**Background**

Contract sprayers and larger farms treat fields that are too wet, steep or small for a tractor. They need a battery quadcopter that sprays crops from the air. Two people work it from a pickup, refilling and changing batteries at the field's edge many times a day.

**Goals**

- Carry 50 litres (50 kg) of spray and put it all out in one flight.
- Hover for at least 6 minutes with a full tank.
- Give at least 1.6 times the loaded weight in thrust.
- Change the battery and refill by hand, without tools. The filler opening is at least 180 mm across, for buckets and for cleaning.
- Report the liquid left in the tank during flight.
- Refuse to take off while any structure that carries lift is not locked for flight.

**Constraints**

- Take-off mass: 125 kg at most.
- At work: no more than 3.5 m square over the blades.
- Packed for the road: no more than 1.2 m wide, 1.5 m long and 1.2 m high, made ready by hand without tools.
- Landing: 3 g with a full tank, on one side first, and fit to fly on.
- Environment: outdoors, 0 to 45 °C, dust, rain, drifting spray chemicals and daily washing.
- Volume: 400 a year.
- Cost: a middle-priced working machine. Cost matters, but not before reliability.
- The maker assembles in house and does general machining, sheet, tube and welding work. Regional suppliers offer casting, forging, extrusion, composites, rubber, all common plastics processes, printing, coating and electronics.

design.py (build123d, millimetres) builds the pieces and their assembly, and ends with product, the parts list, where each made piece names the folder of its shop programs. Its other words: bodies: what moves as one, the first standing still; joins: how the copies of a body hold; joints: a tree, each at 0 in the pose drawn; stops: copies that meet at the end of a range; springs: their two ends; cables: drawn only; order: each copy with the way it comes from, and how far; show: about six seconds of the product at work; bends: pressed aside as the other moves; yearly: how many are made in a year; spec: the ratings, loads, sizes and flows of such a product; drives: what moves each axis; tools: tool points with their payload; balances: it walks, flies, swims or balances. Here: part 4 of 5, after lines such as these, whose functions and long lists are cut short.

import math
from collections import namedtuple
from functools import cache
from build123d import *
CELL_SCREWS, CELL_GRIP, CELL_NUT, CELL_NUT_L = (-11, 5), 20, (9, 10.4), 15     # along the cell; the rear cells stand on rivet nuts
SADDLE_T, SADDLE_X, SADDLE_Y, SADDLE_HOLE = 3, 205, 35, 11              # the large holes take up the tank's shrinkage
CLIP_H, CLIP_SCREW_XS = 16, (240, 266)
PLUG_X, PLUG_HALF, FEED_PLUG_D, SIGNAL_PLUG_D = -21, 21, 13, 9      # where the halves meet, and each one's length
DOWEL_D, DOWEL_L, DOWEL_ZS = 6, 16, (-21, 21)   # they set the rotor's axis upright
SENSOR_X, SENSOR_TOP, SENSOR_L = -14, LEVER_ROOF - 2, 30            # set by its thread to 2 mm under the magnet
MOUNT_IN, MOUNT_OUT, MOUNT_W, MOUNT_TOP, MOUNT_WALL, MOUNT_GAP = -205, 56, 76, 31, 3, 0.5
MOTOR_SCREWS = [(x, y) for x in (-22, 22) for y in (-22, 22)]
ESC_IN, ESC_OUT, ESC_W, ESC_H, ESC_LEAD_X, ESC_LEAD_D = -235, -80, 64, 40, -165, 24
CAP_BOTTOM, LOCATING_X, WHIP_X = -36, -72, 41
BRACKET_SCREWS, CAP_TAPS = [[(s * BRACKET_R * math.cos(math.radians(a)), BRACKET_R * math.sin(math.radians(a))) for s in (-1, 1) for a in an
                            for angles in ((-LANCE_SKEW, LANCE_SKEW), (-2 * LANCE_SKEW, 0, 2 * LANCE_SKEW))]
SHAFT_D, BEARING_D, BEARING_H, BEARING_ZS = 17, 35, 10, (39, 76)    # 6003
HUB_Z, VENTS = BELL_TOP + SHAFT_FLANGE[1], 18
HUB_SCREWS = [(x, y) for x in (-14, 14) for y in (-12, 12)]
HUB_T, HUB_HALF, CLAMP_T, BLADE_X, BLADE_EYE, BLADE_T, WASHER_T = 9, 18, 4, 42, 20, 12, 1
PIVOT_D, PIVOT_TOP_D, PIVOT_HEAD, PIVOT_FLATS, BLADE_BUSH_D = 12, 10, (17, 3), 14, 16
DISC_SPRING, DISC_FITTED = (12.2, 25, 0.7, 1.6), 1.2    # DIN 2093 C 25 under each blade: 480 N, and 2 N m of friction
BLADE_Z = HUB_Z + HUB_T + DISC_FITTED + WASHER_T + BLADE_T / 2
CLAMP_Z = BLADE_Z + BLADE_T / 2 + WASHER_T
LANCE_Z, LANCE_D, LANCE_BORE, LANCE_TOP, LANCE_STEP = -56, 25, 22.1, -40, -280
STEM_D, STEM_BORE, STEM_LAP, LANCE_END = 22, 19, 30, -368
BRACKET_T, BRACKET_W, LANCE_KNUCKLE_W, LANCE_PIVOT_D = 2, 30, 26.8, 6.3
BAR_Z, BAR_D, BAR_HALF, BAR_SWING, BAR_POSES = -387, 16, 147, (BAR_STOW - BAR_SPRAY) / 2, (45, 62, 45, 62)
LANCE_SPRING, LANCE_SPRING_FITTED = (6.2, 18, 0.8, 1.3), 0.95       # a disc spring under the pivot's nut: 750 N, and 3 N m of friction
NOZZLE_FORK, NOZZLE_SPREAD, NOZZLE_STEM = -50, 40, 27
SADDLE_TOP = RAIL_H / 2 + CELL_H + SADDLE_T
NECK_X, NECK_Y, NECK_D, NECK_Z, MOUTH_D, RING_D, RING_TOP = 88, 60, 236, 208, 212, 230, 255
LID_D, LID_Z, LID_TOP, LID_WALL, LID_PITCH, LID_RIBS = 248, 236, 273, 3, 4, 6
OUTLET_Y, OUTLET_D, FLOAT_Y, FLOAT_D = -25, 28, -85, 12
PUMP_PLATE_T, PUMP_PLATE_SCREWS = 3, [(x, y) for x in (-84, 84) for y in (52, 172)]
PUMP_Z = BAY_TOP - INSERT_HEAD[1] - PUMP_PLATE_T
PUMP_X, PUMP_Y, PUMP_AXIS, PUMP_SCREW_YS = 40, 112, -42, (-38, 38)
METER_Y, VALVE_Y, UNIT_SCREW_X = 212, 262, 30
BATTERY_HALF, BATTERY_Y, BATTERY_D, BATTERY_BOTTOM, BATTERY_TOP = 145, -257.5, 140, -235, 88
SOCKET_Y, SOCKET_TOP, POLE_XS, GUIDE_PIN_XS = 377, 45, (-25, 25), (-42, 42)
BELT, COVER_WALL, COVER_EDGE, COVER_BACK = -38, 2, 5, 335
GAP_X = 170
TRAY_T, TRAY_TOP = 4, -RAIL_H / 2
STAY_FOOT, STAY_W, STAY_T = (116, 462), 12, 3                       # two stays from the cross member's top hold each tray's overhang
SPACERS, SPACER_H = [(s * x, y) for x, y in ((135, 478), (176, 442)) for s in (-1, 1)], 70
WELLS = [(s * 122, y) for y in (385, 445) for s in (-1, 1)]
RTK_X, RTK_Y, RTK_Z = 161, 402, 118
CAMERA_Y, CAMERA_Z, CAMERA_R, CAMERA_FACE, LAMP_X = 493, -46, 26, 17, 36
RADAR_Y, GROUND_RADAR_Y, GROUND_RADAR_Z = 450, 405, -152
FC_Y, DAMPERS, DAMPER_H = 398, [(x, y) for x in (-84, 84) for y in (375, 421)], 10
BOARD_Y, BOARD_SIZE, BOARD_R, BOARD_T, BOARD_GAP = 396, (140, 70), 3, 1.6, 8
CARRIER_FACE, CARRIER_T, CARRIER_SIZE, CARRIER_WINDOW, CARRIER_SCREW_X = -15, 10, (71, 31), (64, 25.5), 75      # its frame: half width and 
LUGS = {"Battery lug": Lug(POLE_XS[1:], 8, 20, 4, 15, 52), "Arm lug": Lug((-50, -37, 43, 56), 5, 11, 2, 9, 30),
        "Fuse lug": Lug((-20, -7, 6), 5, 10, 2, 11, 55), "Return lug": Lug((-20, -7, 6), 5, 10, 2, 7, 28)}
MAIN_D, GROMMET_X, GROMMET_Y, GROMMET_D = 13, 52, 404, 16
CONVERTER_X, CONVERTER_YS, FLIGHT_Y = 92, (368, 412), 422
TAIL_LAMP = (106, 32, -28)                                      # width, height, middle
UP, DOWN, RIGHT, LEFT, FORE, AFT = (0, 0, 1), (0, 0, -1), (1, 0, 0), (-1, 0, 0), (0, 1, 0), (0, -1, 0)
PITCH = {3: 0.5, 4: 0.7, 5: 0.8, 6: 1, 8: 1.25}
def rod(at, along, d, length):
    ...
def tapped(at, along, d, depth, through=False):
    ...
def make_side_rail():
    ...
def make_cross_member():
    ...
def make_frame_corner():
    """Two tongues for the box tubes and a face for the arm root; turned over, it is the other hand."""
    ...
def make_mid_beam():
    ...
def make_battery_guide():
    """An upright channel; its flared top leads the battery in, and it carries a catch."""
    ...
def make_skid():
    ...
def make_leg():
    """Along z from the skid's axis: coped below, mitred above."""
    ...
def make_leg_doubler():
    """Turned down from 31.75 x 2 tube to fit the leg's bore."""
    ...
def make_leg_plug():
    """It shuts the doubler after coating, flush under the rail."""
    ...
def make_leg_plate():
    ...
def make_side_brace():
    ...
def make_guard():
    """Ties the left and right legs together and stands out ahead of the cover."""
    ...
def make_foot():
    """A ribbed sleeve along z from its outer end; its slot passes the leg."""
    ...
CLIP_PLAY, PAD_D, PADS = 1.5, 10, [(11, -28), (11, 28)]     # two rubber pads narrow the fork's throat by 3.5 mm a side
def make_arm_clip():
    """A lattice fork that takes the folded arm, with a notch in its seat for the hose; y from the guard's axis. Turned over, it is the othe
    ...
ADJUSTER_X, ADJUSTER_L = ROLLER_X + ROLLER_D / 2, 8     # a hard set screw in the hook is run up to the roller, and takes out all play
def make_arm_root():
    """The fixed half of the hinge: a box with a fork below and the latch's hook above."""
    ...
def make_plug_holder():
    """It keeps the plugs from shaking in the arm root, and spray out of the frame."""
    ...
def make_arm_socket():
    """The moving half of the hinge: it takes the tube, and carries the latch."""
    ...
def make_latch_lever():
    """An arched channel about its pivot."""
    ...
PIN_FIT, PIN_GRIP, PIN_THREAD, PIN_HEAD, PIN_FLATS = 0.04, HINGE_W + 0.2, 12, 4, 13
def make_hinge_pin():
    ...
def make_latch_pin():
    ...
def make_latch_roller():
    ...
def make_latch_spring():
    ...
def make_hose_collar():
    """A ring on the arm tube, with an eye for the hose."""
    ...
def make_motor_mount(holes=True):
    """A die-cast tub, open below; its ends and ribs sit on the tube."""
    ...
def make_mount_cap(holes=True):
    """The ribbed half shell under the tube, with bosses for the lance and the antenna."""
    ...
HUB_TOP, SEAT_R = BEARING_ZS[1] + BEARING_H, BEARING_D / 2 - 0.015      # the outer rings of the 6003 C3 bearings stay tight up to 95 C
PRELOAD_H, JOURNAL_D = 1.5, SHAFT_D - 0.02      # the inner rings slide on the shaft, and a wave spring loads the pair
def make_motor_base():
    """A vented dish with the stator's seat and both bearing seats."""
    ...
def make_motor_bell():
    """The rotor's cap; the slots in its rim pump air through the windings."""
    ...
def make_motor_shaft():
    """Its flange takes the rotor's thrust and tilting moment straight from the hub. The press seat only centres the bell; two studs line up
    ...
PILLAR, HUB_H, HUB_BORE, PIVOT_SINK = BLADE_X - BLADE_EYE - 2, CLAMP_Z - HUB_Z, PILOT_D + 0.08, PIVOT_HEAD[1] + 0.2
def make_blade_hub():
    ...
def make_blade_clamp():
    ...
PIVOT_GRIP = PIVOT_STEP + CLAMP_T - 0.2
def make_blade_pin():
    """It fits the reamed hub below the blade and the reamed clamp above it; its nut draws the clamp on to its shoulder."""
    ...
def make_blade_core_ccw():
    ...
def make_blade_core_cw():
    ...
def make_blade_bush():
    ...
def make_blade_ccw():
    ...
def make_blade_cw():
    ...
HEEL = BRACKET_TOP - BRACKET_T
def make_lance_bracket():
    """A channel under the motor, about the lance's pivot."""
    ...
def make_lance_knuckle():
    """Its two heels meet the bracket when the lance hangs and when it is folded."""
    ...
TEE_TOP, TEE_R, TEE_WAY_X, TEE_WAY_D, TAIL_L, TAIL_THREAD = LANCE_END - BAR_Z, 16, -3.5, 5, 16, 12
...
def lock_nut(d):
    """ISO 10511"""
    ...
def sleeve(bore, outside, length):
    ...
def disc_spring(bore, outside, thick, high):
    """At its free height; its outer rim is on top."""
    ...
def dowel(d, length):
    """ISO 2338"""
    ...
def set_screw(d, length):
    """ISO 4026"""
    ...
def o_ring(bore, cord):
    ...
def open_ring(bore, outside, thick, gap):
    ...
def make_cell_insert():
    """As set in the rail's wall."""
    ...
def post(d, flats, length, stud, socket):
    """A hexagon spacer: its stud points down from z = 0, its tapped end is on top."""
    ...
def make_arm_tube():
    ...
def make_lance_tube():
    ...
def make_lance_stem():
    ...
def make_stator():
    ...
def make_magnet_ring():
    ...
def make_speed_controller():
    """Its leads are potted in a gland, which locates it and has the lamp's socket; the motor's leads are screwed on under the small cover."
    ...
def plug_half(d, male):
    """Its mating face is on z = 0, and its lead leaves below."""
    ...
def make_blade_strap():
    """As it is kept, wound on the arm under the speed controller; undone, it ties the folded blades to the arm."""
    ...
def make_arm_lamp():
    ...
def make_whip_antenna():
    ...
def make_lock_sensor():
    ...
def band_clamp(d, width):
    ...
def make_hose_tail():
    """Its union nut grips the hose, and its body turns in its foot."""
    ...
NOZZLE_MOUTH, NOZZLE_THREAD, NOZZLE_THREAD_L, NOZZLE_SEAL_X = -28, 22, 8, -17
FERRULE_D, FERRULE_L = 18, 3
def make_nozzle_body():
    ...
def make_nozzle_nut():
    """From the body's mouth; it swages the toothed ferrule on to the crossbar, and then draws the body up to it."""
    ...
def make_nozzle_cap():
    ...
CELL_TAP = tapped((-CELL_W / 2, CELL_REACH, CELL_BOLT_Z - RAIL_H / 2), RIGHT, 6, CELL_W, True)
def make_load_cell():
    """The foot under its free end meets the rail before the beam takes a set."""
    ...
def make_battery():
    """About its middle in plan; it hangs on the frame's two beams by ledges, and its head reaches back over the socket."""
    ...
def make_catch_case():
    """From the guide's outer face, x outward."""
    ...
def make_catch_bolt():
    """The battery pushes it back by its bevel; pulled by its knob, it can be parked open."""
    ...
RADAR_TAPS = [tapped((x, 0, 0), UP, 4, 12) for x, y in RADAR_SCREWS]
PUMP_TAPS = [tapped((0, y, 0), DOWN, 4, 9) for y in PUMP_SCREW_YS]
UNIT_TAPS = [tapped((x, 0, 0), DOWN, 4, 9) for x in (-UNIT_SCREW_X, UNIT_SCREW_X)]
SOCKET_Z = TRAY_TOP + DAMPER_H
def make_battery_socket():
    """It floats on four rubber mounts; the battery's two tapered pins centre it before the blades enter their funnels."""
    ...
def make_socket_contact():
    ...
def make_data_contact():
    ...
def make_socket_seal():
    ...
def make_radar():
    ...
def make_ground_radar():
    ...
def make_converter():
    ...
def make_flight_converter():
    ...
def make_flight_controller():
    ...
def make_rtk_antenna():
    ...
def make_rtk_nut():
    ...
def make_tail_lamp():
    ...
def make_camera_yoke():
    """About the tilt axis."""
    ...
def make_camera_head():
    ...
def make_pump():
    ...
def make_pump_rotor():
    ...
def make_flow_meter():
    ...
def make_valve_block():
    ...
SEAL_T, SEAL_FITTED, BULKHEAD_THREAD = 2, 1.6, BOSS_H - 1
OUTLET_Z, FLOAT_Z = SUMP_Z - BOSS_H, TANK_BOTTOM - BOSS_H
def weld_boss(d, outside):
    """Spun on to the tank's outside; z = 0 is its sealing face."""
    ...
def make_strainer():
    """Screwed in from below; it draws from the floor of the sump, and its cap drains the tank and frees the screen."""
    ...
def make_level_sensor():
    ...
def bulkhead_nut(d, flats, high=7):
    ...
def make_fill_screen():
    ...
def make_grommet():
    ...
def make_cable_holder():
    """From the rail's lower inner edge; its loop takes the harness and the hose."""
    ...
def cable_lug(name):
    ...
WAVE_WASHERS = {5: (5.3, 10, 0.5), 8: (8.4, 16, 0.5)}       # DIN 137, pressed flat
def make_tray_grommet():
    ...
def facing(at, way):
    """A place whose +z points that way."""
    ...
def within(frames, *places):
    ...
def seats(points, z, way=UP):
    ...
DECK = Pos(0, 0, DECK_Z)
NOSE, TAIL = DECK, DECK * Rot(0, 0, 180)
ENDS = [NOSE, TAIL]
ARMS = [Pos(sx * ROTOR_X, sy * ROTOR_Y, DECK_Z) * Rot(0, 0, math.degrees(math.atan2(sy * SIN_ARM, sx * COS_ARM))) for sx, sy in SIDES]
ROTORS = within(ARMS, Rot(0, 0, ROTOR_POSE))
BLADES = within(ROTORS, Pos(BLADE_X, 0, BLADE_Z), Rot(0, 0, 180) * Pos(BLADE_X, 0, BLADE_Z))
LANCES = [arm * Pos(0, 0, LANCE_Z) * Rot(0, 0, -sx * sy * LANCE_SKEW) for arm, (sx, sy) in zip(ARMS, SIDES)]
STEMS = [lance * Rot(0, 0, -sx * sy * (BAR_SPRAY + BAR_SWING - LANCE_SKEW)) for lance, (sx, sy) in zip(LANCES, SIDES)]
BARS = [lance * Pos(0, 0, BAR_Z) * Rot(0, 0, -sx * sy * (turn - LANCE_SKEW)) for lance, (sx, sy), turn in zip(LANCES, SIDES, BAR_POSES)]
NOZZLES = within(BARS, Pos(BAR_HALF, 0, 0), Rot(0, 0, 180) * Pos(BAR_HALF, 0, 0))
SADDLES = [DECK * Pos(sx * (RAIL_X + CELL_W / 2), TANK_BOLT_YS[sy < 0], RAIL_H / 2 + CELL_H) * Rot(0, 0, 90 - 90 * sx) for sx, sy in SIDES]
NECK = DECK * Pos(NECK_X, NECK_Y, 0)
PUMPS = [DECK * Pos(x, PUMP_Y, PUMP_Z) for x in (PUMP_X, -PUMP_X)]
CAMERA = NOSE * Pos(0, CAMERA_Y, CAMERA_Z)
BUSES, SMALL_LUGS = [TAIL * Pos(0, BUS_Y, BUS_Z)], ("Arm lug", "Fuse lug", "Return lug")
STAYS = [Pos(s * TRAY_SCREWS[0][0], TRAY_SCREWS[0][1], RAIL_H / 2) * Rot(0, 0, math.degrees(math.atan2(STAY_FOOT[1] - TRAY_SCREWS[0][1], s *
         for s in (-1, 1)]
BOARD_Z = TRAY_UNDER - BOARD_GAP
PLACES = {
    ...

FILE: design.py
    "Motor screw": within(ARMS, *seats(MOTOR_SCREWS, MOUNT_TOP - MOUNT_WALL, DOWN)),
    "Arm lamp": within(ARMS, facing((MOUNT_OUT, 0, 0), RIGHT)),
    "Whip antenna": within(ARMS[:3], facing((WHIP_X, 0, CAP_BOTTOM), DOWN)),
    "Motor base": ARMS,
    "Stator": ARMS,
    "Bearing outer ring": within(ARMS, *[Pos(0, 0, z) for z in BEARING_ZS]),
    "Bearing inner ring": within(ARMS, *[Pos(0, 0, z) for z in BEARING_ZS]),
    "Motor shaft": ROTORS,
    "Bearing spring": within(ROTORS, Pos(0, 0, HUB_TOP)),
    "Snap ring": within(ROTORS, Pos(0, 0, BEARING_ZS[0] - 1.1)),
    "Motor bell": ROTORS,
    "Magnet ring": ROTORS,
    "Blade hub": within(ROTORS, Pos(0, 0, HUB_Z)),
    "Blade clamp": within(ROTORS, Pos(0, 0, CLAMP_Z)),
    "Hub screw": within(ROTORS, *seats(HUB_SCREWS, CLAMP_Z + CLAMP_T)),
    "Blade pin": within(BLADES, Pos(0, 0, HUB_Z + PIVOT_SINK - BLADE_Z)),
    "Blade spring": within(BLADES, Pos(0, 0, HUB_Z + HUB_T - BLADE_Z)),
    "Blade washer": within(BLADES, Pos(0, 0, -BLADE_T / 2 - WASHER_T), Pos(0, 0, BLADE_T / 2)),
    "Blade bush": BLADES,
    "Pin washer": within(BLADES, Pos(0, 0, CLAMP_Z + CLAMP_T - BLADE_Z)),
    "Pin nut": within(BLADES, Pos(0, 0, CLAMP_Z + CLAMP_T + 1.6 - BLADE_Z)),
    "Blade CCW": BLADES[0:2] + BLADES[4:6],
    "Blade CW": BLADES[2:4] + BLADES[6:8],
    "Blade core CCW": BLADES[0:2] + BLADES[4:6],
    "Blade core CW": BLADES[2:4] + BLADES[6:8],
    "Lance bracket": LANCES,
    "Locating screw": within(ARMS, facing((LOCATING_X, 0, CAP_BOTTOM), DOWN)),
    "Bracket screw": within(LANCES, *seats(BRACKET_SCREWS, HEEL, DOWN)),
    "Lance bolt": within(LANCES, facing((0, BRACKET_W / 2 + BRACKET_T, 0), FORE)),
    "Lance spring": within(LANCES, facing((0, -BRACKET_W / 2 - BRACKET_T - LANCE_SPRING_FITTED, 0), FORE)),
    "Lance nut": within(LANCES, facing((0, -BRACKET_W / 2 - BRACKET_T - LANCE_SPRING_FITTED, 0), AFT)),
    "Lance washer": within(LANCES, *[facing((0, s * LANCE_KNUCKLE_W / 2, 0), (0, s, 0)) for s in (1, -1)]),
    "Lance knuckle": LANCES,
    "Lance tube": LANCES,
    "Band clamp": within(LANCES, *[Pos(0, 0, LANCE_TOP - z) * Rot(0, 0, -90) for z in (12, 26)]),
    "Lance stem": STEMS,
    "Stem clamp": within(LANCES, Pos(0, 0, LANCE_END + 0.5)),
    "Lance tee": BARS,
    "Swivel ring": within(BARS, Pos(0, 0, TEE_RING_Z)),
    "Stop insert": within(BARS, facing((STOP_SEAT, 0, TEE_STOP_Z), RIGHT)),
    "Stop screw": within(BARS, facing((STOP_SEAT, 0, TEE_STOP_Z), RIGHT)),
    "Bar seal": within(BARS, *[facing((s * BAR_SEAL_X, 0, 0), (s, 0, 0)) for s in (-1, 1)]),
    "Feed pin": within(BARS, Pos(TEE_WAY_X, 0, FEED_PIN_Z)),
    "Hose tail": within(BARS, Pos(TEE_WAY_X, 0, TEE_END)),
    "Crossbar": BARS,
    "Nozzle body": NOZZLES,
    "Nozzle seal": within(NOZZLES, facing((NOZZLE_SEAL_X, 0, 0), RIGHT)),
    "Nozzle nut": within(NOZZLES, facing((NOZZLE_MOUTH, 0, 0), RIGHT)),
    "Nozzle ferrule": within(NOZZLES, facing((NOZZLE_MOUTH, 0, 0), LEFT)),
    "Nozzle cap": within(NOZZLES, *[Pos(0, 0, NOZZLE_FORK) * Rot(0, 180 - s * NOZZLE_SPREAD, 0) * Pos(0, 0, NOZZLE_STEM) for s in (-1, 1)]),
    "Tank": [DECK],
    "Neck ring": [NECK],
    "Lid": [NECK],
    "Lid gasket": [NECK * Pos(0, 0, LID_SEAT - GASKET[2])],
    "Breather": [NECK * Pos(0, 0, LID_TOP - 1)],
    "Fill screen": [NECK * Pos(0, 0, RING_STEP)],
    "Tank insert": [DECK * facing(at, DOWN) for at in INSERTS],
    "Tank saddle": SADDLES,
    "Saddle washer": within([DECK], *seats(SADDLE_SCREWS, SADDLE_TOP - SADDLE_T, DOWN)),
    "Saddle screw": within([DECK], *seats(SADDLE_SCREWS, SADDLE_TOP - SADDLE_T - 3, DOWN)),
    "Tank screw": within(SADDLES, facing((SADDLE_T, 0, SADDLE_BOLT_Z), RIGHT)),
    "Outlet boss": [DECK * Pos(0, OUTLET_Y, OUTLET_Z)],
    "Strainer": [DECK * Pos(0, OUTLET_Y, OUTLET_Z)],
    "Strainer seal": [DECK * Pos(0, OUTLET_Y, OUTLET_Z - (SEAL_T + SEAL_FITTED) / 2)],
    "Sensor boss": [DECK * Pos(0, FLOAT_Y, FLOAT_Z)],
    "Level sensor": [DECK * Pos(0, FLOAT_Y, FLOAT_Z)],
    "Sensor seal": [DECK * Pos(0, FLOAT_Y, FLOAT_Z - (SEAL_T + SEAL_FITTED) / 2)],
    "Pump plate": [DECK * Pos(0, 0, PUMP_Z)],
    "Plate washer": within([DECK], *seats(PUMP_PLATE_SCREWS, PUMP_Z, DOWN)),
    "Plate screw": within([DECK], *seats(PUMP_PLATE_SCREWS, PUMP_Z - 1.6, DOWN)),
    "Pump": PUMPS,
    "Pump rotor": within(PUMPS, Pos(0, 0, PUMP_AXIS)),
    "Flow meter": [DECK * Pos(0, METER_Y, PUMP_Z)],
    "Valve block": [DECK * Pos(0, VALVE_Y, PUMP_Z)],
    "Pump screw": within([DECK], *seats(PUMP_SCREWS + UNIT_SCREWS, PUMP_Z + PUMP_PLATE_T)),
    "Battery": [DECK * Pos(0, BATTERY_Y, 0)],
    "Nose tray": [NOSE * Pos(0, 0, TRAY_UNDER)],
    "Tail tray": [TAIL * Pos(0, 0, TRAY_UNDER)],
    "Tray screw": within(ENDS, *seats(FRAME_SCREWS, TRAY_UNDER, DOWN)),
    "Tray stay": within(ENDS, *STAYS),
    "Stay screw": within(ENDS, *[stay * Pos(0, 0, STAY_T) for stay in STAYS]),
    "Stay foot screw": within(ENDS, *seats(STAY_SCREWS, TRAY_TOP + STAY_T)),
    "Radar": within(ENDS, Pos(0, RADAR_Y, TRAY_TOP)),
    "Yoke screw": within([NOSE], *seats(RADAR_SCREWS, TRAY_UNDER - 3, DOWN)),
    "Unit screw": within([TAIL], *seats(RADAR_SCREWS, TRAY_UNDER, DOWN)),
    "Camera yoke": [CAMERA],
    "Camera head": [CAMERA],
    "Camera lens": within([CAMERA], *[facing((x, CAMERA_FACE - 3, 0), FORE) for x in (-LAMP_X, 0, LAMP_X)]),
    "Damper": within([NOSE], *seats(DAMPERS, TRAY_TOP)) + within([TAIL], *seats(SOCKET_MOUNTS, TRAY_TOP)),
    "Flight controller": [NOSE * Pos(0, FC_Y, TRAY_TOP + DAMPER_H)],
    "Damper screw": within([NOSE], *seats(DAMPERS, TRAY_TOP + DAMPER_H + 4)) + within([TAIL], *seats(SOCKET_MOUNTS, SOCKET_Z + 4)),
    "Board post": within([NOSE], *seats(BOARD_POSTS, TRAY_UNDER, DOWN)),
    "Hub board": [NOSE * Pos(0, BOARD_Y, BOARD_Z) * Rot(0, 180, 0)],
    "Board screw": within([NOSE], *seats(BOARD_POSTS, BOARD_Z - BOARD_T, DOWN)),
    "Battery socket": [TAIL * Pos(0, SOCKET_Y, SOCKET_Z)],
    "Socket contact": [TAIL * Pos(x, SOCKET_Y, SOCKET_Z) for x in POLE_XS],
    "Data contact": [TAIL * Pos(0, SOCKET_Y, SOCKET_Z)],
    "Socket seal": [TAIL * Pos(0, SOCKET_Y, SOCKET_TOP)],
    "Avionics converter": [TAIL * Pos(CONVERTER_X, sum(CONVERTER_YS) / 2, TRAY_TOP)],
    "Pump converter": [TAIL * Pos(-CONVERTER_X, sum(CONVERTER_YS) / 2, TRAY_TOP)],
    "Flight converter": [TAIL * Pos(0, FLIGHT_Y, TRAY_TOP)],
    "Converter screw": within([TAIL], *seats(CONVERTER_SCREWS + FLIGHT_SCREWS, TRAY_TOP + 3)),
    "Tray grommet": [TAIL * Pos(x, GROMMET_Y, TRAY_UNDER) for x in (-GROMMET_X, GROMMET_X)],
    "Bus carrier": BUSES,
    "Carrier screw": within([TAIL], *seats(CARRIER_SCREWS, TRAY_UNDER - 3, DOWN)),
    "Bus seal": within(BUSES, Location(Plane.XZ.offset(-CARRIER_FACE))),
    "Bus bar": within(BUSES, *BUS_BARS),
    **{name: within(BUSES, *lugs(name)) for name in LUGS},
    "Main washer": within(BUSES, *lugs("Battery lug", lift=0)),
    "Main screw": within(BUSES, *lugs("Battery lug", lift=0.5)),
    "Terminal washer": within(BUSES, *lugs(*SMALL_LUGS, lift=0)),
    "Terminal screw": within(BUSES, *lugs(*SMALL_LUGS, lift=0.5)),
    "Tub gasket": BUSES,
    "Bus tub": BUSES,
    "Tub screw": within(BUSES, *[facing(at, FORE) for at in TUB_EARS]),
    "Nose hood": [NOSE],
    "Tail hood": [TAIL],
    "Hood insert": within(ENDS, *seats(SPACERS, SPACER_TOP, DOWN)),
    "Hood spacer": within(ENDS, *seats(SPACERS, SPACER_TOP, DOWN)),
    "Hood screw": within(ENDS, *seats(SPACERS, TRAY_UNDER, DOWN)),
    "RTK antenna": [NOSE * Pos(x, RTK_Y, RTK_Z) for x in (RTK_X, -RTK_X)],
    "RTK nut": [NOSE * facing((x, RTK_Y, RTK_Z - COVER_WALL), DOWN) for x in (RTK_X, -RTK_X)],
    "Nose chin": [NOSE],
    "Tail pan": [TAIL],
    "Grommet": within(ENDS, Pos(GAP_X, 0, 0), Pos(-GAP_X, 0, 0)),
    "Pan screw": within(ENDS, *seats(WELLS, TRAY_UNDER - 3, DOWN)),
    "Ground radar": [NOSE * Pos(0, GROUND_RADAR_Y, GROUND_RADAR_Z)],
    "Radar screw": within([NOSE], *seats(GROUND_RADAR_SCREWS, GROUND_RADAR_Z + 3)),
    "Tail lamp": [TAIL * Pos(0, 506, TAIL_LAMP[2])],
}


def copies(name, piece):
    return [place * piece for place in PLACES[name]]


if __name__ == "__main__":
    assembly = Compound(children=[
        *copies("Skid", make_skid()),  # Skid
        *copies("Leg", make_leg()),  # Leg
        *copies("Leg doubler", make_leg_doubler()),  # Leg doubler
        *copies("Leg plug", make_leg_plug()),  # Leg plug
        *copies("Leg plate", make_leg_plate()),  # Leg plate
        *copies("Side brace", make_side_brace()),  # Side brace
        *copies("Guard", make_guard()),  # Guard
        *copies("Foot", make_foot()),  # Foot
        *copies("Arm clip", make_arm_clip()),  # Arm clip
        *copies("Clip pad", rod((0, 0, 0), UP, PAD_D, CLIP_H)),  # Clip pad
        *copies("Clip screw", tapping_screw(4.2, 16)),  # Clip screw
        *copies("Frame corner", make_frame_corner()),  # Frame corner
        *copies("Side rail", make_side_rail()),  # Side rail
        *copies("Cross member", make_cross_member()),  # Cross member
        *copies("Mid beam", make_mid_beam()),  # Mid beam
        *copies("Battery guide", make_battery_guide()),  # Battery guide
        *copies("Catch stud", revolved([(0, 0), (2, 0), (2, 11.5), (1.5, 12), (0, 12)])),  # Catch stud
        *copies("Catch case", make_catch_case()),  # Catch case
        *copies("Catch bolt", make_catch_bolt()),  # Catch bolt
        *copies("Catch nut", lock_nut(4)),  # Catch nut
        *copies("Rail screw", cap_screw(6, 12)),  # Rail screw
        *copies("Leg screw", cap_screw(6, 25)),  # Leg screw
        *copies("Beam screw", cap_screw(6, 12)),  # Beam screw
        *copies("Cross bolt", cap_screw(6, 35)),  # Cross bolt
        *copies("Cross nut", lock_nut(6)),  # Cross nut
        *copies("Guide bolt", cap_screw(6, 25)),  # Guide bolt
        *copies("Guide nut", lock_nut(6)),  # Guide nut
        *copies("Load cell", make_load_cell()),  # Load cell
        *copies("Cell insert", make_cell_insert()),  # Cell insert
        *copies("Cell screw", cap_screw(6, 35)),  # Cell screw
        *copies("Cable holder", make_cable_holder()),  # Cable holder
        *copies("Arm root", make_arm_root()),  # Arm root
        *copies("Root dowel", dowel(DOWEL_D, DOWEL_L)),  # Root dowel
        *copies("Latch adjuster", set_screw(6, ADJUSTER_L)),  # Latch adjuster
        *copies("Root screw", cap_screw(6, 25)),  # Root screw
        *copies("Lock sensor", make_lock_sensor()),  # Lock sensor
        *copies("Setting nut", bulkhead_nut(6, 10, 3)),  # Setting nut
        *copies("Plug holder", make_plug_holder()),  # Plug holder
        *copies("Feed socket", plug_half(FEED_PLUG_D, False)),  # Feed socket
        *copies("Feed plug", plug_half(FEED_PLUG_D, True)),  # Feed plug
        *copies("Signal socket", plug_half(SIGNAL_PLUG_D, False)),  # Signal socket
        *copies("Signal plug", plug_half(SIGNAL_PLUG_D, True)),  # Signal plug
        *copies("Hinge pin", make_hinge_pin()),  # Hinge pin
        *copies("Hinge washer", sleeve(8.4, 16, 1.6)),  # Hinge washer
        *copies("Hinge nut", lock_nut(8)),  # Hinge nut
        *copies("Arm socket", make_arm_socket()),  # Arm socket
        *copies("Hinge bush", revolved([(5, 1), (9, 1), (9, 0), (6, 0), (6, -11), (5, -11)])),  # Hinge bush
        *copies("Latch lever", make_latch_lever()),  # Latch lever
        *copies("Latch pin", make_latch_pin()),  # Latch pin
        *copies("Latch clip", open_ring(5, 11, 0.7, 4.1)),  # Latch clip
        *copies("Latch roller", make_latch_roller()),  # Latch roller
        *copies("Latch spring", make_latch_spring()),  # Latch spring
        *copies("Latch magnet", revolved([(0, 0), (3, 0), (3, 3), (0, 3)])),  # Latch magnet
        *copies("Arm tube", make_arm_tube()),  # Arm tube
        *copies("Tube screw", button_screw(5, 6)),  # Tube screw
        *copies("Lead sleeve", sleeve(ESC_LEAD_D - 2.4, ESC_LEAD_D, 8)),  # Lead sleeve
        *copies("Blade strap", make_blade_strap()),  # Blade strap
        *copies("Hose collar", make_hose_collar()),  # Hose collar
        *copies("Motor mount", make_motor_mount()),  # Motor mount
        *copies("Mount cap", make_mount_cap()),  # Mount cap
        *copies("Mount screw", cap_screw(4, 25)),  # Mount screw
        *copies("Speed controller", make_speed_controller()),  # Speed controller
        *copies("Controller screw", cap_screw(4, 12)),  # Controller screw
        *copies("Motor screw", cap_screw(6, 16)),  # Motor screw
        *copies("Arm lamp", make_arm_lamp()),  # Arm lamp
        *copies("Whip antenna", make_whip_antenna()),  # Whip antenna
        *copies("Motor base", make_motor_base()),  # Motor base
        *copies("Stator", make_stator()),  # Stator
        *copies("Bearing outer ring", sleeve(23.2, BEARING_D, BEARING_H)),  # Bearing outer ring
        *copies("Bearing inner ring", sleeve(SHAFT_D, 22.8, BEARING_H)),  # Bearing inner ring
        *copies("Motor shaft", make_motor_shaft()),  # Motor shaft
        *copies("Bearing spring", sleeve(17.4, 22.4, PRELOAD_H)),  # Bearing spring
        *copies("Snap ring", open_ring(16.2, 22, 1, 3)),  # Snap ring
        *copies("Motor bell", make_motor_bell()),  # Motor bell
        *copies("Magnet ring", make_magnet_ring()),  # Magnet ring
        *copies("Blade hub", make_blade_hub()),  # Blade hub
        *copies("Blade clamp", make_blade_clamp()),  # Blade clamp
        *copies("Hub screw", cap_screw(5, 45)),  # Hub screw
        *copies("Blade pin", make_blade_pin()),  # Blade pin
        *copies("Blade spring", disc_spring(*DISC_SPRING)),  # Blade spring
        *copies("Blade washer", sleeve(PIVOT_D + 0.2, 32, WASHER_T)),  # Blade washer
        *copies("Blade bush", make_blade_bush()),  # Blade bush
        *copies("Pin washer", sleeve(8.4, 16, 1.6)),  # Pin washer
        *copies("Pin nut", lock_nut(8)),  # Pin nut
        *copies("Blade CCW", make_blade_ccw()),  # Blade CCW
        *copies("Blade CW", make_blade_cw()),  # Blade CW
        *copies("Blade core CCW", make_blade_core_ccw()),  # Blade core CCW
        *copies("Blade core CW", make_blade_core_cw()),  # Blade core CW
        *copies("Lance bracket", make_lance_bracket()),  # Lance bracket
        *copies("Locating screw", cap_screw(5, 14)),  # Locating screw
        *copies("Bracket screw", button_screw(4, 12)),  # Bracket screw
        *copies("Lance bolt", cap_screw(6, 45)),  # Lance bolt
        *copies("Lance spring", disc_spring(*LANCE_SPRING)),  # Lance spring
        *copies("Lance nut", lock_nut(6)),  # Lance nut
        *copies("Lance washer", sleeve(6.4, 24, 1.6)),  # Lance washer
        *copies("Lance knuckle", make_lance_knuckle()),  # Lance knuckle
        *copies("Lance tube", make_lance_tube()),  # Lance tube
        *copies("Band clamp", band_clamp(LANCE_D, 8)),  # Band clamp
        *copies("Lance stem", make_lance_stem()),  # Lance stem
        *copies("Stem clamp", band_clamp(STEM_D, 6)),  # Stem clamp
        *copies("Lance tee", make_lance_tee()),  # Lance tee
        *copies("Swivel ring", o_ring(*TEE_RING)),  # Swivel ring
        *copies("Stop insert", revolved([(2, 0), (STOP_INSERT[0] / 2, 0), (STOP_INSERT[0] / 2, -STOP_INSERT[1]), (2, -STOP_INSERT[1])])),  # Stop insert
        *copies("Stop screw", cap_screw(4, 5)),  # Stop screw
        *copies("Bar seal", o_ring(*TEE_RING)),  # Bar seal
        *copies("Feed pin", sleeve(TEE_WAY_D - 1, TEE_WAY_D, FEED_PIN_L)),  # Feed pin
        *copies("Hose tail", make_hose_tail()),  # Hose tail
        *copies("Crossbar", make_crossbar()),  # Crossbar
        *copies("Nozzle body", make_nozzle_body()),  # Nozzle body
        *copies("Nozzle seal", o_ring(*TEE_RING)),  # Nozzle seal
        *copies("Nozzle nut", make_nozzle_nut()),  # Nozzle nut
        *copies("Nozzle ferrule", sleeve(BAR_D, FERRULE_D, FERRULE_L)),  # Nozzle ferrule
        *copies("Nozzle cap", make_nozzle_cap()),  # Nozzle cap
        *copies("Tank", make_tank()),  # Tank
        *copies("Neck ring", make_neck_ring()),  # Neck ring
        *copies("Lid", make_lid()),  # Lid
        *copies("Lid gasket", sleeve(*GASKET)),  # Lid gasket
        *copies("Breather", revolved([(1.5, 3), (8, 3, 2), (8, 0), (5, 0), (5, -LID_WALL), (5.7, -LID_WALL), (4, -10), (1.5, -10)])),  # Breather
        *copies("Fill screen", make_fill_screen()),  # Fill screen
        *copies("Tank insert", make_tank_insert()),  # Tank insert
        *copies("Tank saddle", make_tank_saddle()),  # Tank saddle
        *copies("Saddle washer", sleeve(6.4, 17, 3)),  # Saddle washer
        *copies("Saddle screw", cap_screw(6, 16)),  # Saddle screw
        *copies("Tank screw", cap_screw(6, 20)),  # Tank screw
        *copies("Outlet boss", weld_boss(OUTLET_D, 44)),  # Outlet boss
        *copies("Strainer", make_strainer()),  # Strainer
        *copies("Strainer seal", sleeve(OUTLET_D, 44, SEAL_T)),  # Strainer seal
        *copies("Sensor boss", weld_boss(FLOAT_D, 22)),  # Sensor boss
        *copies("Level sensor", make_level_sensor()),  # Level sensor
        *copies("Sensor seal", sleeve(FLOAT_D, 21, SEAL_T)),  # Sensor seal
        *copies("Pump plate", make_pump_plate()),  # Pump plate
        *copies("Plate washer", sleeve(6.4, 12, 1.6)),  # Plate washer
        *copies("Plate screw", cap_screw(6, 14)),  # Plate screw
        *copies("Pump", make_pump()),  # Pump
        *copies("Pump rotor", make_pump_rotor()),  # Pump rotor
        *copies("Flow meter", make_flow_meter()),  # Flow meter
        *copies("Valve block", make_valve_block()),  # Valve block
        *copies("Pump screw", flush_screw(4, 10)),  # Pump screw
        *copies("Battery", make_battery()),  # Battery
        *copies("Nose tray", make_nose_tray()),  # Nose tray
        *copies("Tail tray", make_tail_tray()),  # Tail tray
        *copies("Tray screw", button_screw(5, 16)),  # Tray screw
        *copies("Tray stay", make_tray_stay()),  # Tray stay
        *copies("Stay screw", button_screw(5, 16)),  # Stay screw
        *copies("Stay foot screw", cap_screw(4, 8)),  # Stay foot screw
        *copies("Radar", make_radar()),  # Radar
        *copies("Yoke screw", cap_screw(4, 16)),  # Yoke screw
        *copies("Unit screw", cap_screw(4, 10)),  # Unit screw
        *copies("Camera yoke", make_camera_yoke()),  # Camera yoke
        *copies("Camera head", make_camera_head()),  # Camera head
        *copies("Camera lens", revolved([(0, 0), (9, 0), (9, 3), (5, 4), (0, 4)])),  # Camera lens
        *copies("Damper", post(4, 11, DAMPER_H, 4, 5)),  # Damper
        *copies("Flight controller", make_flight_controller()),  # Flight controller
        *copies("Damper screw", cap_screw(4, 8)),  # Damper screw
        *copies("Board post", post(3, 5.5, BOARD_GAP, 4, 6)),  # Board post
        *copies("Hub board", make_hub_board()),  # Hub board
        *copies("Board screw", cap_screw(3, 6)),  # Board screw
        *copies("Battery socket", make_battery_socket()),  # Battery socket
        *copies("Socket contact", make_socket_contact()),  # Socket contact
        *copies("Data contact", make_data_contact()),  # Data contact
        *copies("Socket seal", make_socket_seal()),  # Socket seal
        *copies("Avionics converter", make_converter()),  # Avionics converter
        *copies("Pump converter", make_converter()),  # Pump converter

        *copies("Flight converter", make_flight_converter()),  # Flight converter
        *copies("Converter screw", cap_screw(4, 8)),  # Converter screw
        *copies("Tray grommet", make_tray_grommet()),  # Tray grommet
        *copies("Bus carrier", make_bus_carrier()),  # Bus carrier
        *copies("Carrier screw", cap_screw(4, 8)),  # Carrier screw
        *copies("Bus seal", make_bus_seal()),  # Bus seal
        *copies("Bus bar", make_bus_bar()),  # Bus bar
        *copies("Battery lug", cable_lug("Battery lug")),  # Battery lug
        *copies("Arm lug", cable_lug("Arm lug")),  # Arm lug
        *copies("Fuse lug", cable_lug("Fuse lug")),  # Fuse lug
        *copies("Return lug", cable_lug("Return lug")),  # Return lug
        *copies("Main washer", sleeve(*WAVE_WASHERS[8])),  # Main washer
        *copies("Main screw", cap_screw(8, 10)),  # Main screw
        *copies("Terminal washer", sleeve(*WAVE_WASHERS[5])),  # Terminal washer
        *copies("Terminal screw", cap_screw(5, 8)),  # Terminal screw
        *copies("Tub gasket", make_tub_gasket()),  # Tub gasket
        *copies("Bus tub", make_bus_tub()),  # Bus tub
        *copies("Tub screw", tapping_screw(3.5, 13)),  # Tub screw
        *copies("Nose hood", make_nose_hood()),  # Nose hood
        *copies("Tail hood", make_tail_hood()),  # Tail hood
        *copies("Hood insert", revolved([(2, 0), (2.5, 0), (2.5, -8), (2, -8)])),  # Hood insert
        *copies("Hood spacer", post(4, 7, SPACER_H, 7, 10)),  # Hood spacer
        *copies("Hood screw", cap_screw(4, 10)),  # Hood screw
        *copies("RTK antenna", make_rtk_antenna()),  # RTK antenna
        *copies("RTK nut", make_rtk_nut()),  # RTK nut
        *copies("Nose chin", make_nose_chin()),  # Nose chin
        *copies("Tail pan", make_tail_pan()),  # Tail pan
        *copies("Grommet", make_grommet()),  # Grommet
        *copies("Pan screw", cap_screw(4, 8)),  # Pan screw
        *copies("Ground radar", make_ground_radar()),  # Ground radar
        *copies("Radar screw", tapping_screw(3.5, 13)),  # Radar screw
        *copies("Tail lamp", make_tail_lamp()),  # Tail lamp
    ])


# ---------------------------------------------------------------- the product
GEAR, BLACK, STEEL = "#4a4a4a paint", "#343434 paint", "stainless steel"
GREY_ANODISED, BLACK_ANODISED = "#4a4a4a anodised", "#343434 anodised"


def made(name, material, finish, **more):
    return {name: {"folder": name.lower().replace(" ", "_"), "material": material, "finish": finish, **more}}


def bought(name, what, finish, material, grams, **more):
    return {name: {"bought": what, "finish": finish, "material": material, "grams": grams, **more}}


def male(d, z0, z1, pitch=None):
    return [{"male": True, "d": d, "pitch": pitch or PITCH[d], "from": [0, 0, z0], "to": [0, 0, z1]}]


def female(holes):
    return [{"male": False, "d": h.d, "pitch": PITCH[h.d], "from": list(h.at), "to": list(Vector(h.at) + Vector(h.along) * h.depth)} for h in holes]


def boss_thread(d):
    return [{**male(d, 0, 7, 1.5)[0], "male": False}]


def post_threads(d, length, stud, socket):
    return male(d, 0, -stud) + female([tapped((0, 0, length), DOWN, d, socket)])


LID_THREAD = {"d": RING_D, "pitch": LID_PITCH, "from": [0, 0, LID_SKIRT], "to": [0, 0, RING_RELIEF]}
STANDARD = {
    "Clip screw": "TAPPING 4.2x16", "Rail screw": "ISO4762 M6x12", "Leg screw": "ISO4762 M6x25", "Beam screw": "ISO4762 M6x12",
    "Cross bolt": "ISO4762 M6x35", "Cross nut": "ISO10511 M6", "Guide bolt": "ISO4762 M6x25", "Guide nut": "ISO10511 M6", "Cell screw": "ISO4762 M6x35",
    "Root screw": "ISO4762 M6x25", "Root dowel": "ISO2338 6x16", "Latch adjuster": "ISO4026 M6x8", "Pin washer": "ISO7089 M8", "Pin nut": "ISO10511 M8",
    "Hinge washer": "ISO7089 M8", "Hinge nut": "ISO10511 M8", "Latch clip": "DIN6799 5", "Latch magnet": "MAGNET 6x3",
    "Tube screw": "ISO7380 M5x6", "Mount screw": "ISO4762 M4x25", "Controller screw": "ISO4762 M4x12",
    "Motor screw": "ISO4762 M6x16", "Bearing outer ring": "BEARING 6003 2RS C3", "Bearing inner ring": "BEARING 6003 2RS C3", "Hub screw": "ISO4762 M5x45",
    "Locating screw": "ISO4762 M5x14", "Bracket screw": "ISO7380 M4x12", "Lance bolt": "ISO4762 M6x45", "Lance nut": "ISO10511 M6",
    "Tank screw": "ISO4762 M6x20", "Saddle screw": "ISO4762 M6x16", "Plate screw": "ISO4762 M6x14", "Plate washer": "ISO7089 M6", "Pump screw": "ISO10642 M4x10",
    "Tray screw": "ISO7380 M5x16", "Yoke screw": "ISO4762 M4x16", "Unit screw": "ISO4762 M4x10", "Damper screw": "ISO4762 M4x8",
    "Board screw": "ISO4762 M3x6", "Converter screw": "ISO4762 M4x8", "Carrier screw": "ISO4762 M4x8", "Terminal screw": "ISO4762 M5x8",
    "Terminal washer": "DIN137 M5", "Main screw": "ISO4762 M8x10", "Main washer": "DIN137 M8", "Catch stud": "STUD M4x12", "Catch nut": "ISO10511 M4",
    "Hood insert": "INSERT M4x8", "Hood screw": "ISO4762 M4x10", "RTK nut": "ISO4035 M12x1", "Pan screw": "ISO4762 M4x8",
    "Radar screw": "TAPPING 3.5x13", "Swivel ring": "ORING 16x1.8", "Stop screw": "ISO4762 M4x5", "Setting nut": "ISO4035 M6",
    "Tub screw": "TAPPING 3.5x13", "Stay screw": "ISO7380 M5x16", "Stay foot screw": "ISO4762 M4x8",
}
LOCKED = ["Rail screw", "Leg screw", "Beam screw", "Cell screw", "Root screw", "Mount screw", "Controller screw", "Motor screw", "Hub screw", "Locating screw",
          "Bracket screw", "Tank screw", "Plate screw", "Pump screw", "Damper screw", "Board screw", "Converter screw", "Carrier screw", "Hood screw",
          "Tube screw", "Saddle screw", "Stay foot screw"]
PATCHED = ["Tray screw", "Stay screw", "Pan screw", "Yoke screw", "Unit screw", "Stop screw",       # liquid thread lock would harm the plastics beside them
           "Latch adjuster"]
STAINLESS = ["Pump screw", "Plate screw", "Tank screw", "Lance bolt", "Lance nut", "Tube screw", "Hinge washer", "Hinge nut", "Clip screw", "Pin washer", "Pin nut",
             "Stop screw", "Setting nut", "Bracket screw", "Locating screw", "Saddle screw", "Plate washer", "Catch stud", "Catch nut"]


def standard(name):
    words = " stainless" * (name in STAINLESS) + " with thread lock" * (name in LOCKED) + " with nylon patch" * (name in PATCHED)
    return {"bought": STANDARD[name] + words, **({"finish": STEEL, "material": STEEL} if name in STAINLESS else {})}


SOCKET = "floating battery blade socket 350 A, 700 A for 30 s, with four data contacts and face seal"
CATCH = "spring latch with bevelled 10 mm bolt, pull knob and rest position"
NOZZLE = "twin spray nozzle body with elbow, anti-drip valve, quarter-turn caps and 110-015 tips"
PUMP = "brushless motor 48 V 110 W with Hall sensors and diaphragm pump head, 8 L/min, bypass at 5 bar, IP67"
PIECES = {
    **{name: standard(name) for name in STANDARD},
    **made("Skid", "aluminium 6061-T6", GEAR),
    **made("Leg", "aluminium 6061-T6", GEAR),
    **made("Leg doubler", "aluminium 6061-T6", "aluminium"),
    **made("Leg plate", "aluminium 6061-T6", GEAR),
    **made("Side brace", "aluminium 6061-T6", GEAR),
    **made("Guard", "aluminium 6061-T4", GEAR),
    **made("Foot", "rubber EPDM", "#303030 rubber"),
    **made("Arm clip", "PA6-GF30", "#505050 plastic"),
    **made("Frame corner", "aluminium 6061-T6", BLACK_ANODISED),
    **made("Side rail", "aluminium 6061-T6", GREY_ANODISED),
    **made("Cross member", "aluminium 6061-T6", GREY_ANODISED),
    **made("Mid beam", "aluminium 6061-T6", BLACK_ANODISED),
    **made("Battery guide", "aluminium 5052-H32", "#9a9a9a paint"),
    **made("Arm root", "aluminium 7075-T6", BLACK_ANODISED),
    **made("Hinge pin", "stainless steel 303", STEEL, threads=male(8, -PIN_GRIP, -PIN_GRIP - PIN_THREAD)),
    **made("Arm socket", "aluminium 7075-T6", BLACK_ANODISED),
    **made("Latch lever", "aluminium 7075-T6", BLACK_ANODISED),
    **made("Latch pin", "stainless steel 303", STEEL),
    **made("Latch roller", "stainless steel 420", STEEL),
    **made("Latch spring", "stainless steel 304", STEEL),
    **made("Hose collar", "PA6", "#383838 plastic"),
    **made("Motor mount", "aluminium A380", BLACK),
    **made("Mount cap", "aluminium A380", BLACK),
    **made("Motor base", "aluminium 6061-T6", BLACK_ANODISED),
    **made("Motor shaft", "alloy steel 42CrMo4", "nickel"),
    **made("Motor bell", "aluminium 6061-T6", BLACK_ANODISED),
    **made("Blade hub", "aluminium 7075-T6", BLACK_ANODISED),
    **made("Blade clamp", "aluminium 7075-T6", BLACK_ANODISED),
    **made("Blade pin", "stainless steel 303", STEEL, threads=male(8, PIVOT_GRIP, PIVOT_GRIP + PIN_THREAD)),
    **made("Blade core CCW", "PA6-GF30", "#484848 plastic"),
    **made("Blade core CW", "PA6-GF30", "#484848 plastic"),
    **made("Blade CCW", "PA6-GF30", "#484848 plastic"),
    **made("Blade CW", "PA6-GF30", "#484848 plastic"),
    **made("Lance bracket", "aluminium 5052-H32", "#202020 paint"),
    **made("Lance knuckle", "aluminium 6061-T6", BLACK_ANODISED),
    **made("Lance tee", "acetal (POM)", "#343434 plastic"),
    **made("Crossbar", "stainless steel 316", GEAR),
    **made("Tank", "HDPE", "#f0f0f0 plastic"),
    **made("Neck ring", "HDPE", "#484848 plastic", threads=[{"male": False, **LID_THREAD}]),
    **made("Lid", "PP", "#404040 plastic", threads=[{"male": True, **LID_THREAD}]),
    **bought("Lid gasket", "closed-cell EPDM sponge strip 6.35 x 5, soft, joined to a ring", "black rubber", "foam EPDM", 4),
    **made("Tank saddle", "aluminium 5052-H32", BLACK_ANODISED),
    **made("Pump plate", "aluminium 5052-H32", BLACK_ANODISED),
    **made("Nose tray", "aluminium 5052-H32", BLACK_ANODISED),
    **made("Tail tray", "aluminium 5052-H32", BLACK_ANODISED),
    **made("Tray stay", "aluminium 5052-H32", BLACK_ANODISED),
    **made("Hub board", "FR4", "green plastic"),
    **made("Bus bar", "copper", "copper"),
    **made("Bus tub", "PA12", "#303030 plastic"),
    **made("Bus carrier", "PA12", "#303030 plastic"),
    **made("Bus seal", "foam", "black rubber"),
    **made("Plug holder", "foam", "black rubber"),
    **made("Nose hood", "ASA", "#a0a0a0 plastic"),
    **made("Tail hood", "ASA", "#a8a8a8 plastic"),
    **made("Nose chin", "ASA", "#b8b8b8 plastic"),
    **made("Tail pan", "ASA", "#b8b8b8 plastic"),
    **bought("Leg plug", "ribbed tube insert for a 28 mm bore, with angled top", "#303030 plastic", "LDPE", 4),
    **bought("Clip pad", "rubber cord 10, 60 Shore, cut to 16", "black rubber", "rubber EPDM", 1.5),
    **bought("Cell insert", "countersunk rivet nut M6", STEEL, "stainless steel", 4, set=True, threads=female([tapped((0, 0, 0), DOWN, 6, CELL_NUT_L)])),
    **bought("Cable holder", "cable tie 4.8 on a bonded base", "#202020 plastic", "PA6", 3),
    **bought("Load cell", "beam load cell 50 kg with overload stop, IP67", "#1c1c1c paint", "aluminium", 115, threads=female([CELL_TAP])),
    **bought("Lock sensor", "Hall switch M6, 5 V, IP67", STEEL, "stainless steel", 6, threads=male(6, 0, -SENSOR_L)),
    **bought("Hinge bush", "flanged plain bush 10 x 12 x 12, lined bronze", "bronze", "bronze", 4),
    **bought("Arm tube", "carbon fibre tube 50 x 46, cut and drilled", "#3c3c3c plastic", "carbon fibre", 315),
    **bought("Speed controller", "field-oriented speed controller 18S, 80 A, 200 A peak, CAN and PWM, potted, with flying leads, lamp socket and covered phase terminals",
             BLACK, "aluminium", 480),
    **bought("Feed socket", "sealed locking bullet socket 7 mm, 150 A, for 10 mm2", "#282828 plastic", "PA6", 5.5),
    **bought("Feed plug", "sealed locking bullet plug 7 mm, 150 A, for 10 mm2", "#282828 plastic", "PA6", 5.5),
    **bought("Signal socket", "sealed snap-in cable socket, 8 mm, 6 poles", "#282828 plastic", "TPU", 3),
    **bought("Signal plug", "sealed snap-in cable plug, 8 mm, 6 poles", "#282828 plastic", "TPU", 3),
    **bought("Arm lamp", "LED position lamp 12 V 1 W", "#e8e8e8 plastic", "PC", 35),
    **bought("Whip antenna", "whip antenna 2.4 GHz", "#303030 plastic", "TPU", 15, threads=male(6, 0, -8)),
    **bought("Stator", "frameless outrunner motor 128 x 30, 45 rpm/V, 18S, 9 kW peak, sensorless", "copper", "electrical steel", 1350),
    **bought("Snap ring", "circlip DIN 471 17 x 1", STEEL, "stainless spring steel", 1, flexible=True),
    **bought("Magnet ring", "frameless outrunner motor 128 x 30, 45 rpm/V, 18S, 9 kW peak, sensorless", BLACK, "steel", 560),
    **bought("Bearing spring", "wave spring 17.4 x 22.4, 150 N at 1.5 high", STEEL, "stainless spring steel", 1),
    **bought("Blade washer", "acetal thrust washer 12 x 32 x 1", "#d8d8d8 plastic", "acetal", 1),
    **bought("Blade spring", "disc spring DIN 2093 C 25", STEEL, "stainless spring steel", 2, flexible=True),
    **bought("Blade bush", "solid bronze bush 12 x 16 x 12, knurled outside", "bronze", "bronze", 9),
    **bought("Blade strap", "hook-and-loop strap 25 x 650 with buckle", "#202020 plastic", "fabric", 12, flexible=True),
    **bought("Lead sleeve", "rubber sleeve 24 x 1.2, cut to 8", "black rubber", "rubber EPDM", 1),
    **bought("Lance washer", "nylon washer 6.4 x 24 x 1.6", "#e8e8e0 plastic", "PA6", 0.8),
    **bought("Lance spring", "disc spring 18 x 6.2 x 0.8", STEEL, "stainless spring steel", 1.5, flexible=True),
    **bought("Hose tail", "swivel hose fitting M6 with union nut for 8 x 6 hose, 10 bar, with FKM ring", STEEL, "stainless steel", 8, threads=male(6, 0, -TAIL_THREAD)),
    **bought("Lance tube", "carbon fibre tube 25 x 22, cut and slotted", "#484848 plastic", "carbon fibre", 39),
    **bought("Lance stem", "carbon fibre tube 22 x 19, cut and slotted", "#484848 plastic", "carbon fibre", 17),
    **bought("Stem clamp", "stainless ear clamp 22", STEEL, "stainless steel", 3),
    **bought("Band clamp", "stainless ear clamp 25", STEEL, "stainless steel", 4),
    **bought("Nozzle body", NOZZLE, "#303030 plastic", "PA6", 35,
             threads=[{"male": True, "d": NOZZLE_THREAD, "pitch": 1.5, "from": [NOZZLE_MOUTH, 0, 0], "to": [NOZZLE_MOUTH + NOZZLE_THREAD_L + 2, 0, 0]}]),
    **bought("Nozzle seal", "ORING 16x1.8 FKM", "black rubber", "rubber FKM", 0.3),
    **bought("Nozzle nut", "compression nut M22 x 1.5 for 16 mm tube, 10 bar", "#484848 plastic", "PA6", 4,
             threads=[{**male(NOZZLE_THREAD, 0, NOZZLE_THREAD_L, 1.5)[0], "male": False}]),
    **bought("Nozzle ferrule", "toothed compression ferrule for 16 mm tube", STEEL, "stainless steel", 1.3),
    **bought("Bar seal", "ORING 16x1.8 FKM", "black rubber", "rubber FKM", 0.3),
    **bought("Feed pin", "spring pin ISO 13337 5 x 12", STEEL, "stainless spring steel", 0.7),
    **bought("Stop insert", "knurled heat-set insert M4 x 6", STEEL, "stainless steel", 0.8, threads=female([tapped((0, 0, 0), DOWN, 4, STOP_INSERT[1])])),
    **bought("Nozzle cap", NOZZLE, "#2a8fd0 plastic", "acetal", 8),
    **bought("Breather", "snap-in rubber breather valve 10", "#808080 rubber", "rubber FKM", 2),
    **bought("Fill screen", "tank basket strainer 205 x 100", "#d0d0d0 plastic", "PP", 80),
    **bought("Tank insert", "blind knurled heat-set insert M6 x 13 with 18 mm head", STEEL, "stainless steel", 7, threads=female([INSERT_TAP])),
    **bought("Saddle washer", "heavy washer DIN 7349 6.4 x 17 x 3", STEEL, "stainless steel", 4.6),
    **bought("Strainer", "tank outlet M28 x 1.5 with strainer, drain cap and two 12 mm quick couplings", "#303030 plastic", "PP", 50,
             threads=male(OUTLET_D, 0, BULKHEAD_THREAD, 1.5)),
    **bought("Strainer seal", "flat sealing washer 28 x 44 x 2, FKM", "black rubber", "rubber FKM", 3),
    **bought("Outlet boss", "spin-weld boss M28 x 1.5", "#f0f0f0 plastic", "HDPE", 11, threads=boss_thread(OUTLET_D)),
    **bought("Level sensor", "liquid level switch M12 x 1.5", "#303030 plastic", "PP", 12, threads=male(FLOAT_D, 0, BULKHEAD_THREAD, 1.5)),
    **bought("Sensor seal", "flat sealing washer 12 x 21 x 2, FKM", "black rubber", "rubber FKM", 1),
    **bought("Sensor boss", "spin-weld boss M12 x 1.5", "#f0f0f0 plastic", "HDPE", 4, threads=boss_thread(FLOAT_D)),
    **bought("Pump", PUMP, "#282828 plastic", "PA6-GF30", 600, threads=female(PUMP_TAPS)),
    **bought("Pump rotor", PUMP, STEEL, "steel", 135),
    **bought("Flow meter", "two-channel flow meter 12 V", "#282828 plastic", "PA6-GF30", 120, threads=female(UNIT_TAPS)),
    **bought("Valve block", "twin solenoid valve 12 V 5 W with four quick couplings and a sealed plug", "#282828 plastic", "PA6-GF30", 220, threads=female(UNIT_TAPS)),
    **bought("Battery", "lithium battery 18S 66.6 V 30 Ah with protection board, thermistor, CAN port, fuse, pre-charge, main switch and handle", "#6e6660 plastic", "PC-ABS", 13500),
    **bought("Radar", "obstacle radar 24 GHz 12 V 3 W", "#282828 plastic", "PC", 110, threads=female(RADAR_TAPS)),
    **bought("Camera yoke", "gimbal camera 1080p with Ethernet video, two 12 V 4 W lamps, tilt motor and encoder", "#282828 plastic", "PA6-GF30", 60),
    **bought("Camera head", "gimbal camera 1080p with Ethernet video, two 12 V 4 W lamps, tilt motor and encoder", "#181818 plastic", "PC", 130),
    **bought("Camera lens", "gimbal camera 1080p with Ethernet video, two 12 V 4 W lamps, tilt motor and encoder", "#f4f4f4 plastic", "glass", 2),
    **bought("Damper", "rubber vibration mount M4, 10 high", "black rubber", "steel", 4,       # rubber between two steel ends
             threads=post_threads(4, DAMPER_H, 4, 5)),
    **bought("Flight controller", "flight controller 12 V 8 W with two supply inputs, inertial unit, RTK receiver, radio and video link, IP67", "#707070 paint", "aluminium", 330),
    **bought("Board post", "hexagon spacer M3 x 8", STEEL, "stainless steel", 1, threads=post_threads(3, BOARD_GAP, 4, 6)),
    **bought("Battery socket", SOCKET, "#282828 plastic", "PA6-GF30 V0", 100),
    **bought("Socket contact", SOCKET, "copper", "copper", 75),
    **bought("Data contact", SOCKET, "#282828 plastic", "PA6-GF30 V0", 4),
    **bought("Socket seal", SOCKET, "black rubber", "foam EPDM", 1),
    **bought("Catch case", CATCH, BLACK, "aluminium", 25),
    **bought("Catch bolt", CATCH, STEEL, "stainless steel", 22),
    **bought("Flight converter", "DC converter 40-90 V to 12 V 2 A with input fuse, potted", "aluminium", "aluminium", 45),
    **bought("Avionics converter", "DC converter 40-90 V to 12 V 5 A with input fuse, potted", "aluminium", "aluminium", 140),
    **bought("Pump converter", "DC converter 55-90 V to 48 V 6 A with input fuse, potted", "aluminium", "aluminium", 180),
    **bought("Battery lug", "tinned cable lug DIN 46235 50 mm2 M8, with adhesive heat-shrink", "tin", "copper", 36),
    **bought("Arm lug", "tinned cable lug DIN 46235 10 mm2 M5, with adhesive heat-shrink", "tin", "copper", 4),
    **bought("Fuse lug", "sealed bolt-on fuse holder M5 for 1.5 mm2, with fuse 10 A 125 V DC", "#282828 plastic", "PA6", 9),
    **bought("Return lug", "tinned ring terminal 1.5 mm2 M5, with adhesive heat-shrink", "tin", "copper", 1),
    **bought("Tub gasket", "self-adhesive closed-cell EPDM sponge strip 3 x 3", "black rubber", "foam EPDM", 0.5),
    **bought("Tray grommet", "rubber grommet 12 x 16 x 4", "black rubber", "rubber EPDM", 1),
    **bought("Grommet", "grommet strip, cut to length", "black rubber", "rubber EPDM", 2),
    **bought("Hood spacer", "hexagon spacer M4 x 70", "aluminium", "aluminium", 8, threads=post_threads(4, SPACER_H, 7, 10)),
    **bought("RTK antenna", "helical RTK antenna", "#303030 plastic", "PC", 22, threads=male(12, 0, -10, 1)),
    **bought("Ground radar", "terrain radar 77 GHz 12 V 2 W", "#282828 plastic", "PC", 80),
    **bought("Tail lamp", "LED status lamp 12 V 1 W", "#8c8c8c plastic", "PC", 25),
}


CORNERS = range(4)


def each(name):
    return [f"{name}-{n + 1}" for n in range(len(PLACES[name]))]


def share(k, *names, parts=4):
    """The copies that belong to arm k (or to one of so many equal parts)."""
    return [copy for name in names for n, copy in enumerate(each(name)) if n // max(round(len(PLACES[name]) / parts), 1) == k]


def place_of(copy):
    name, _, number = copy.rpartition("-")
    return PLACES[name][int(number) - 1]


def point(place, at=(0, 0, 0)):
    return [round(v, 3) for v in (place * Pos(*at)).position]


def heading(place, way):
    return [round(v, 6) + 0.0 for v in (place * Pos(*Vector(way).normalized())).position - place.position]


def blade_copy(j, piece="Blade"):
    return f"{piece} {'CW' if j // 2 % 2 else 'CCW'}-{j // 4 * 2 + j % 2 + 1}"


def plug_halves(k, side):
    """Those on the frame's leads (side 0), or on the speed controller's (side 1)."""
    return [share(k, "Feed socket")[side], share(k, "Feed plug")[1 - side], share(k, "Signal socket", "Signal plug")[side]]


def pairs(first, second, how):
    """Joins each copy of the first piece to the copy of the second that carries it."""
    a, b = each(first), each(second)
    return [[copy, b[n * len(b) // len(a)], how] for n, copy in enumerate(a)]


BODIES, JOINTS, STOPS, DRIVES = {"frame": ["Side rail-1"]}, [], [], []
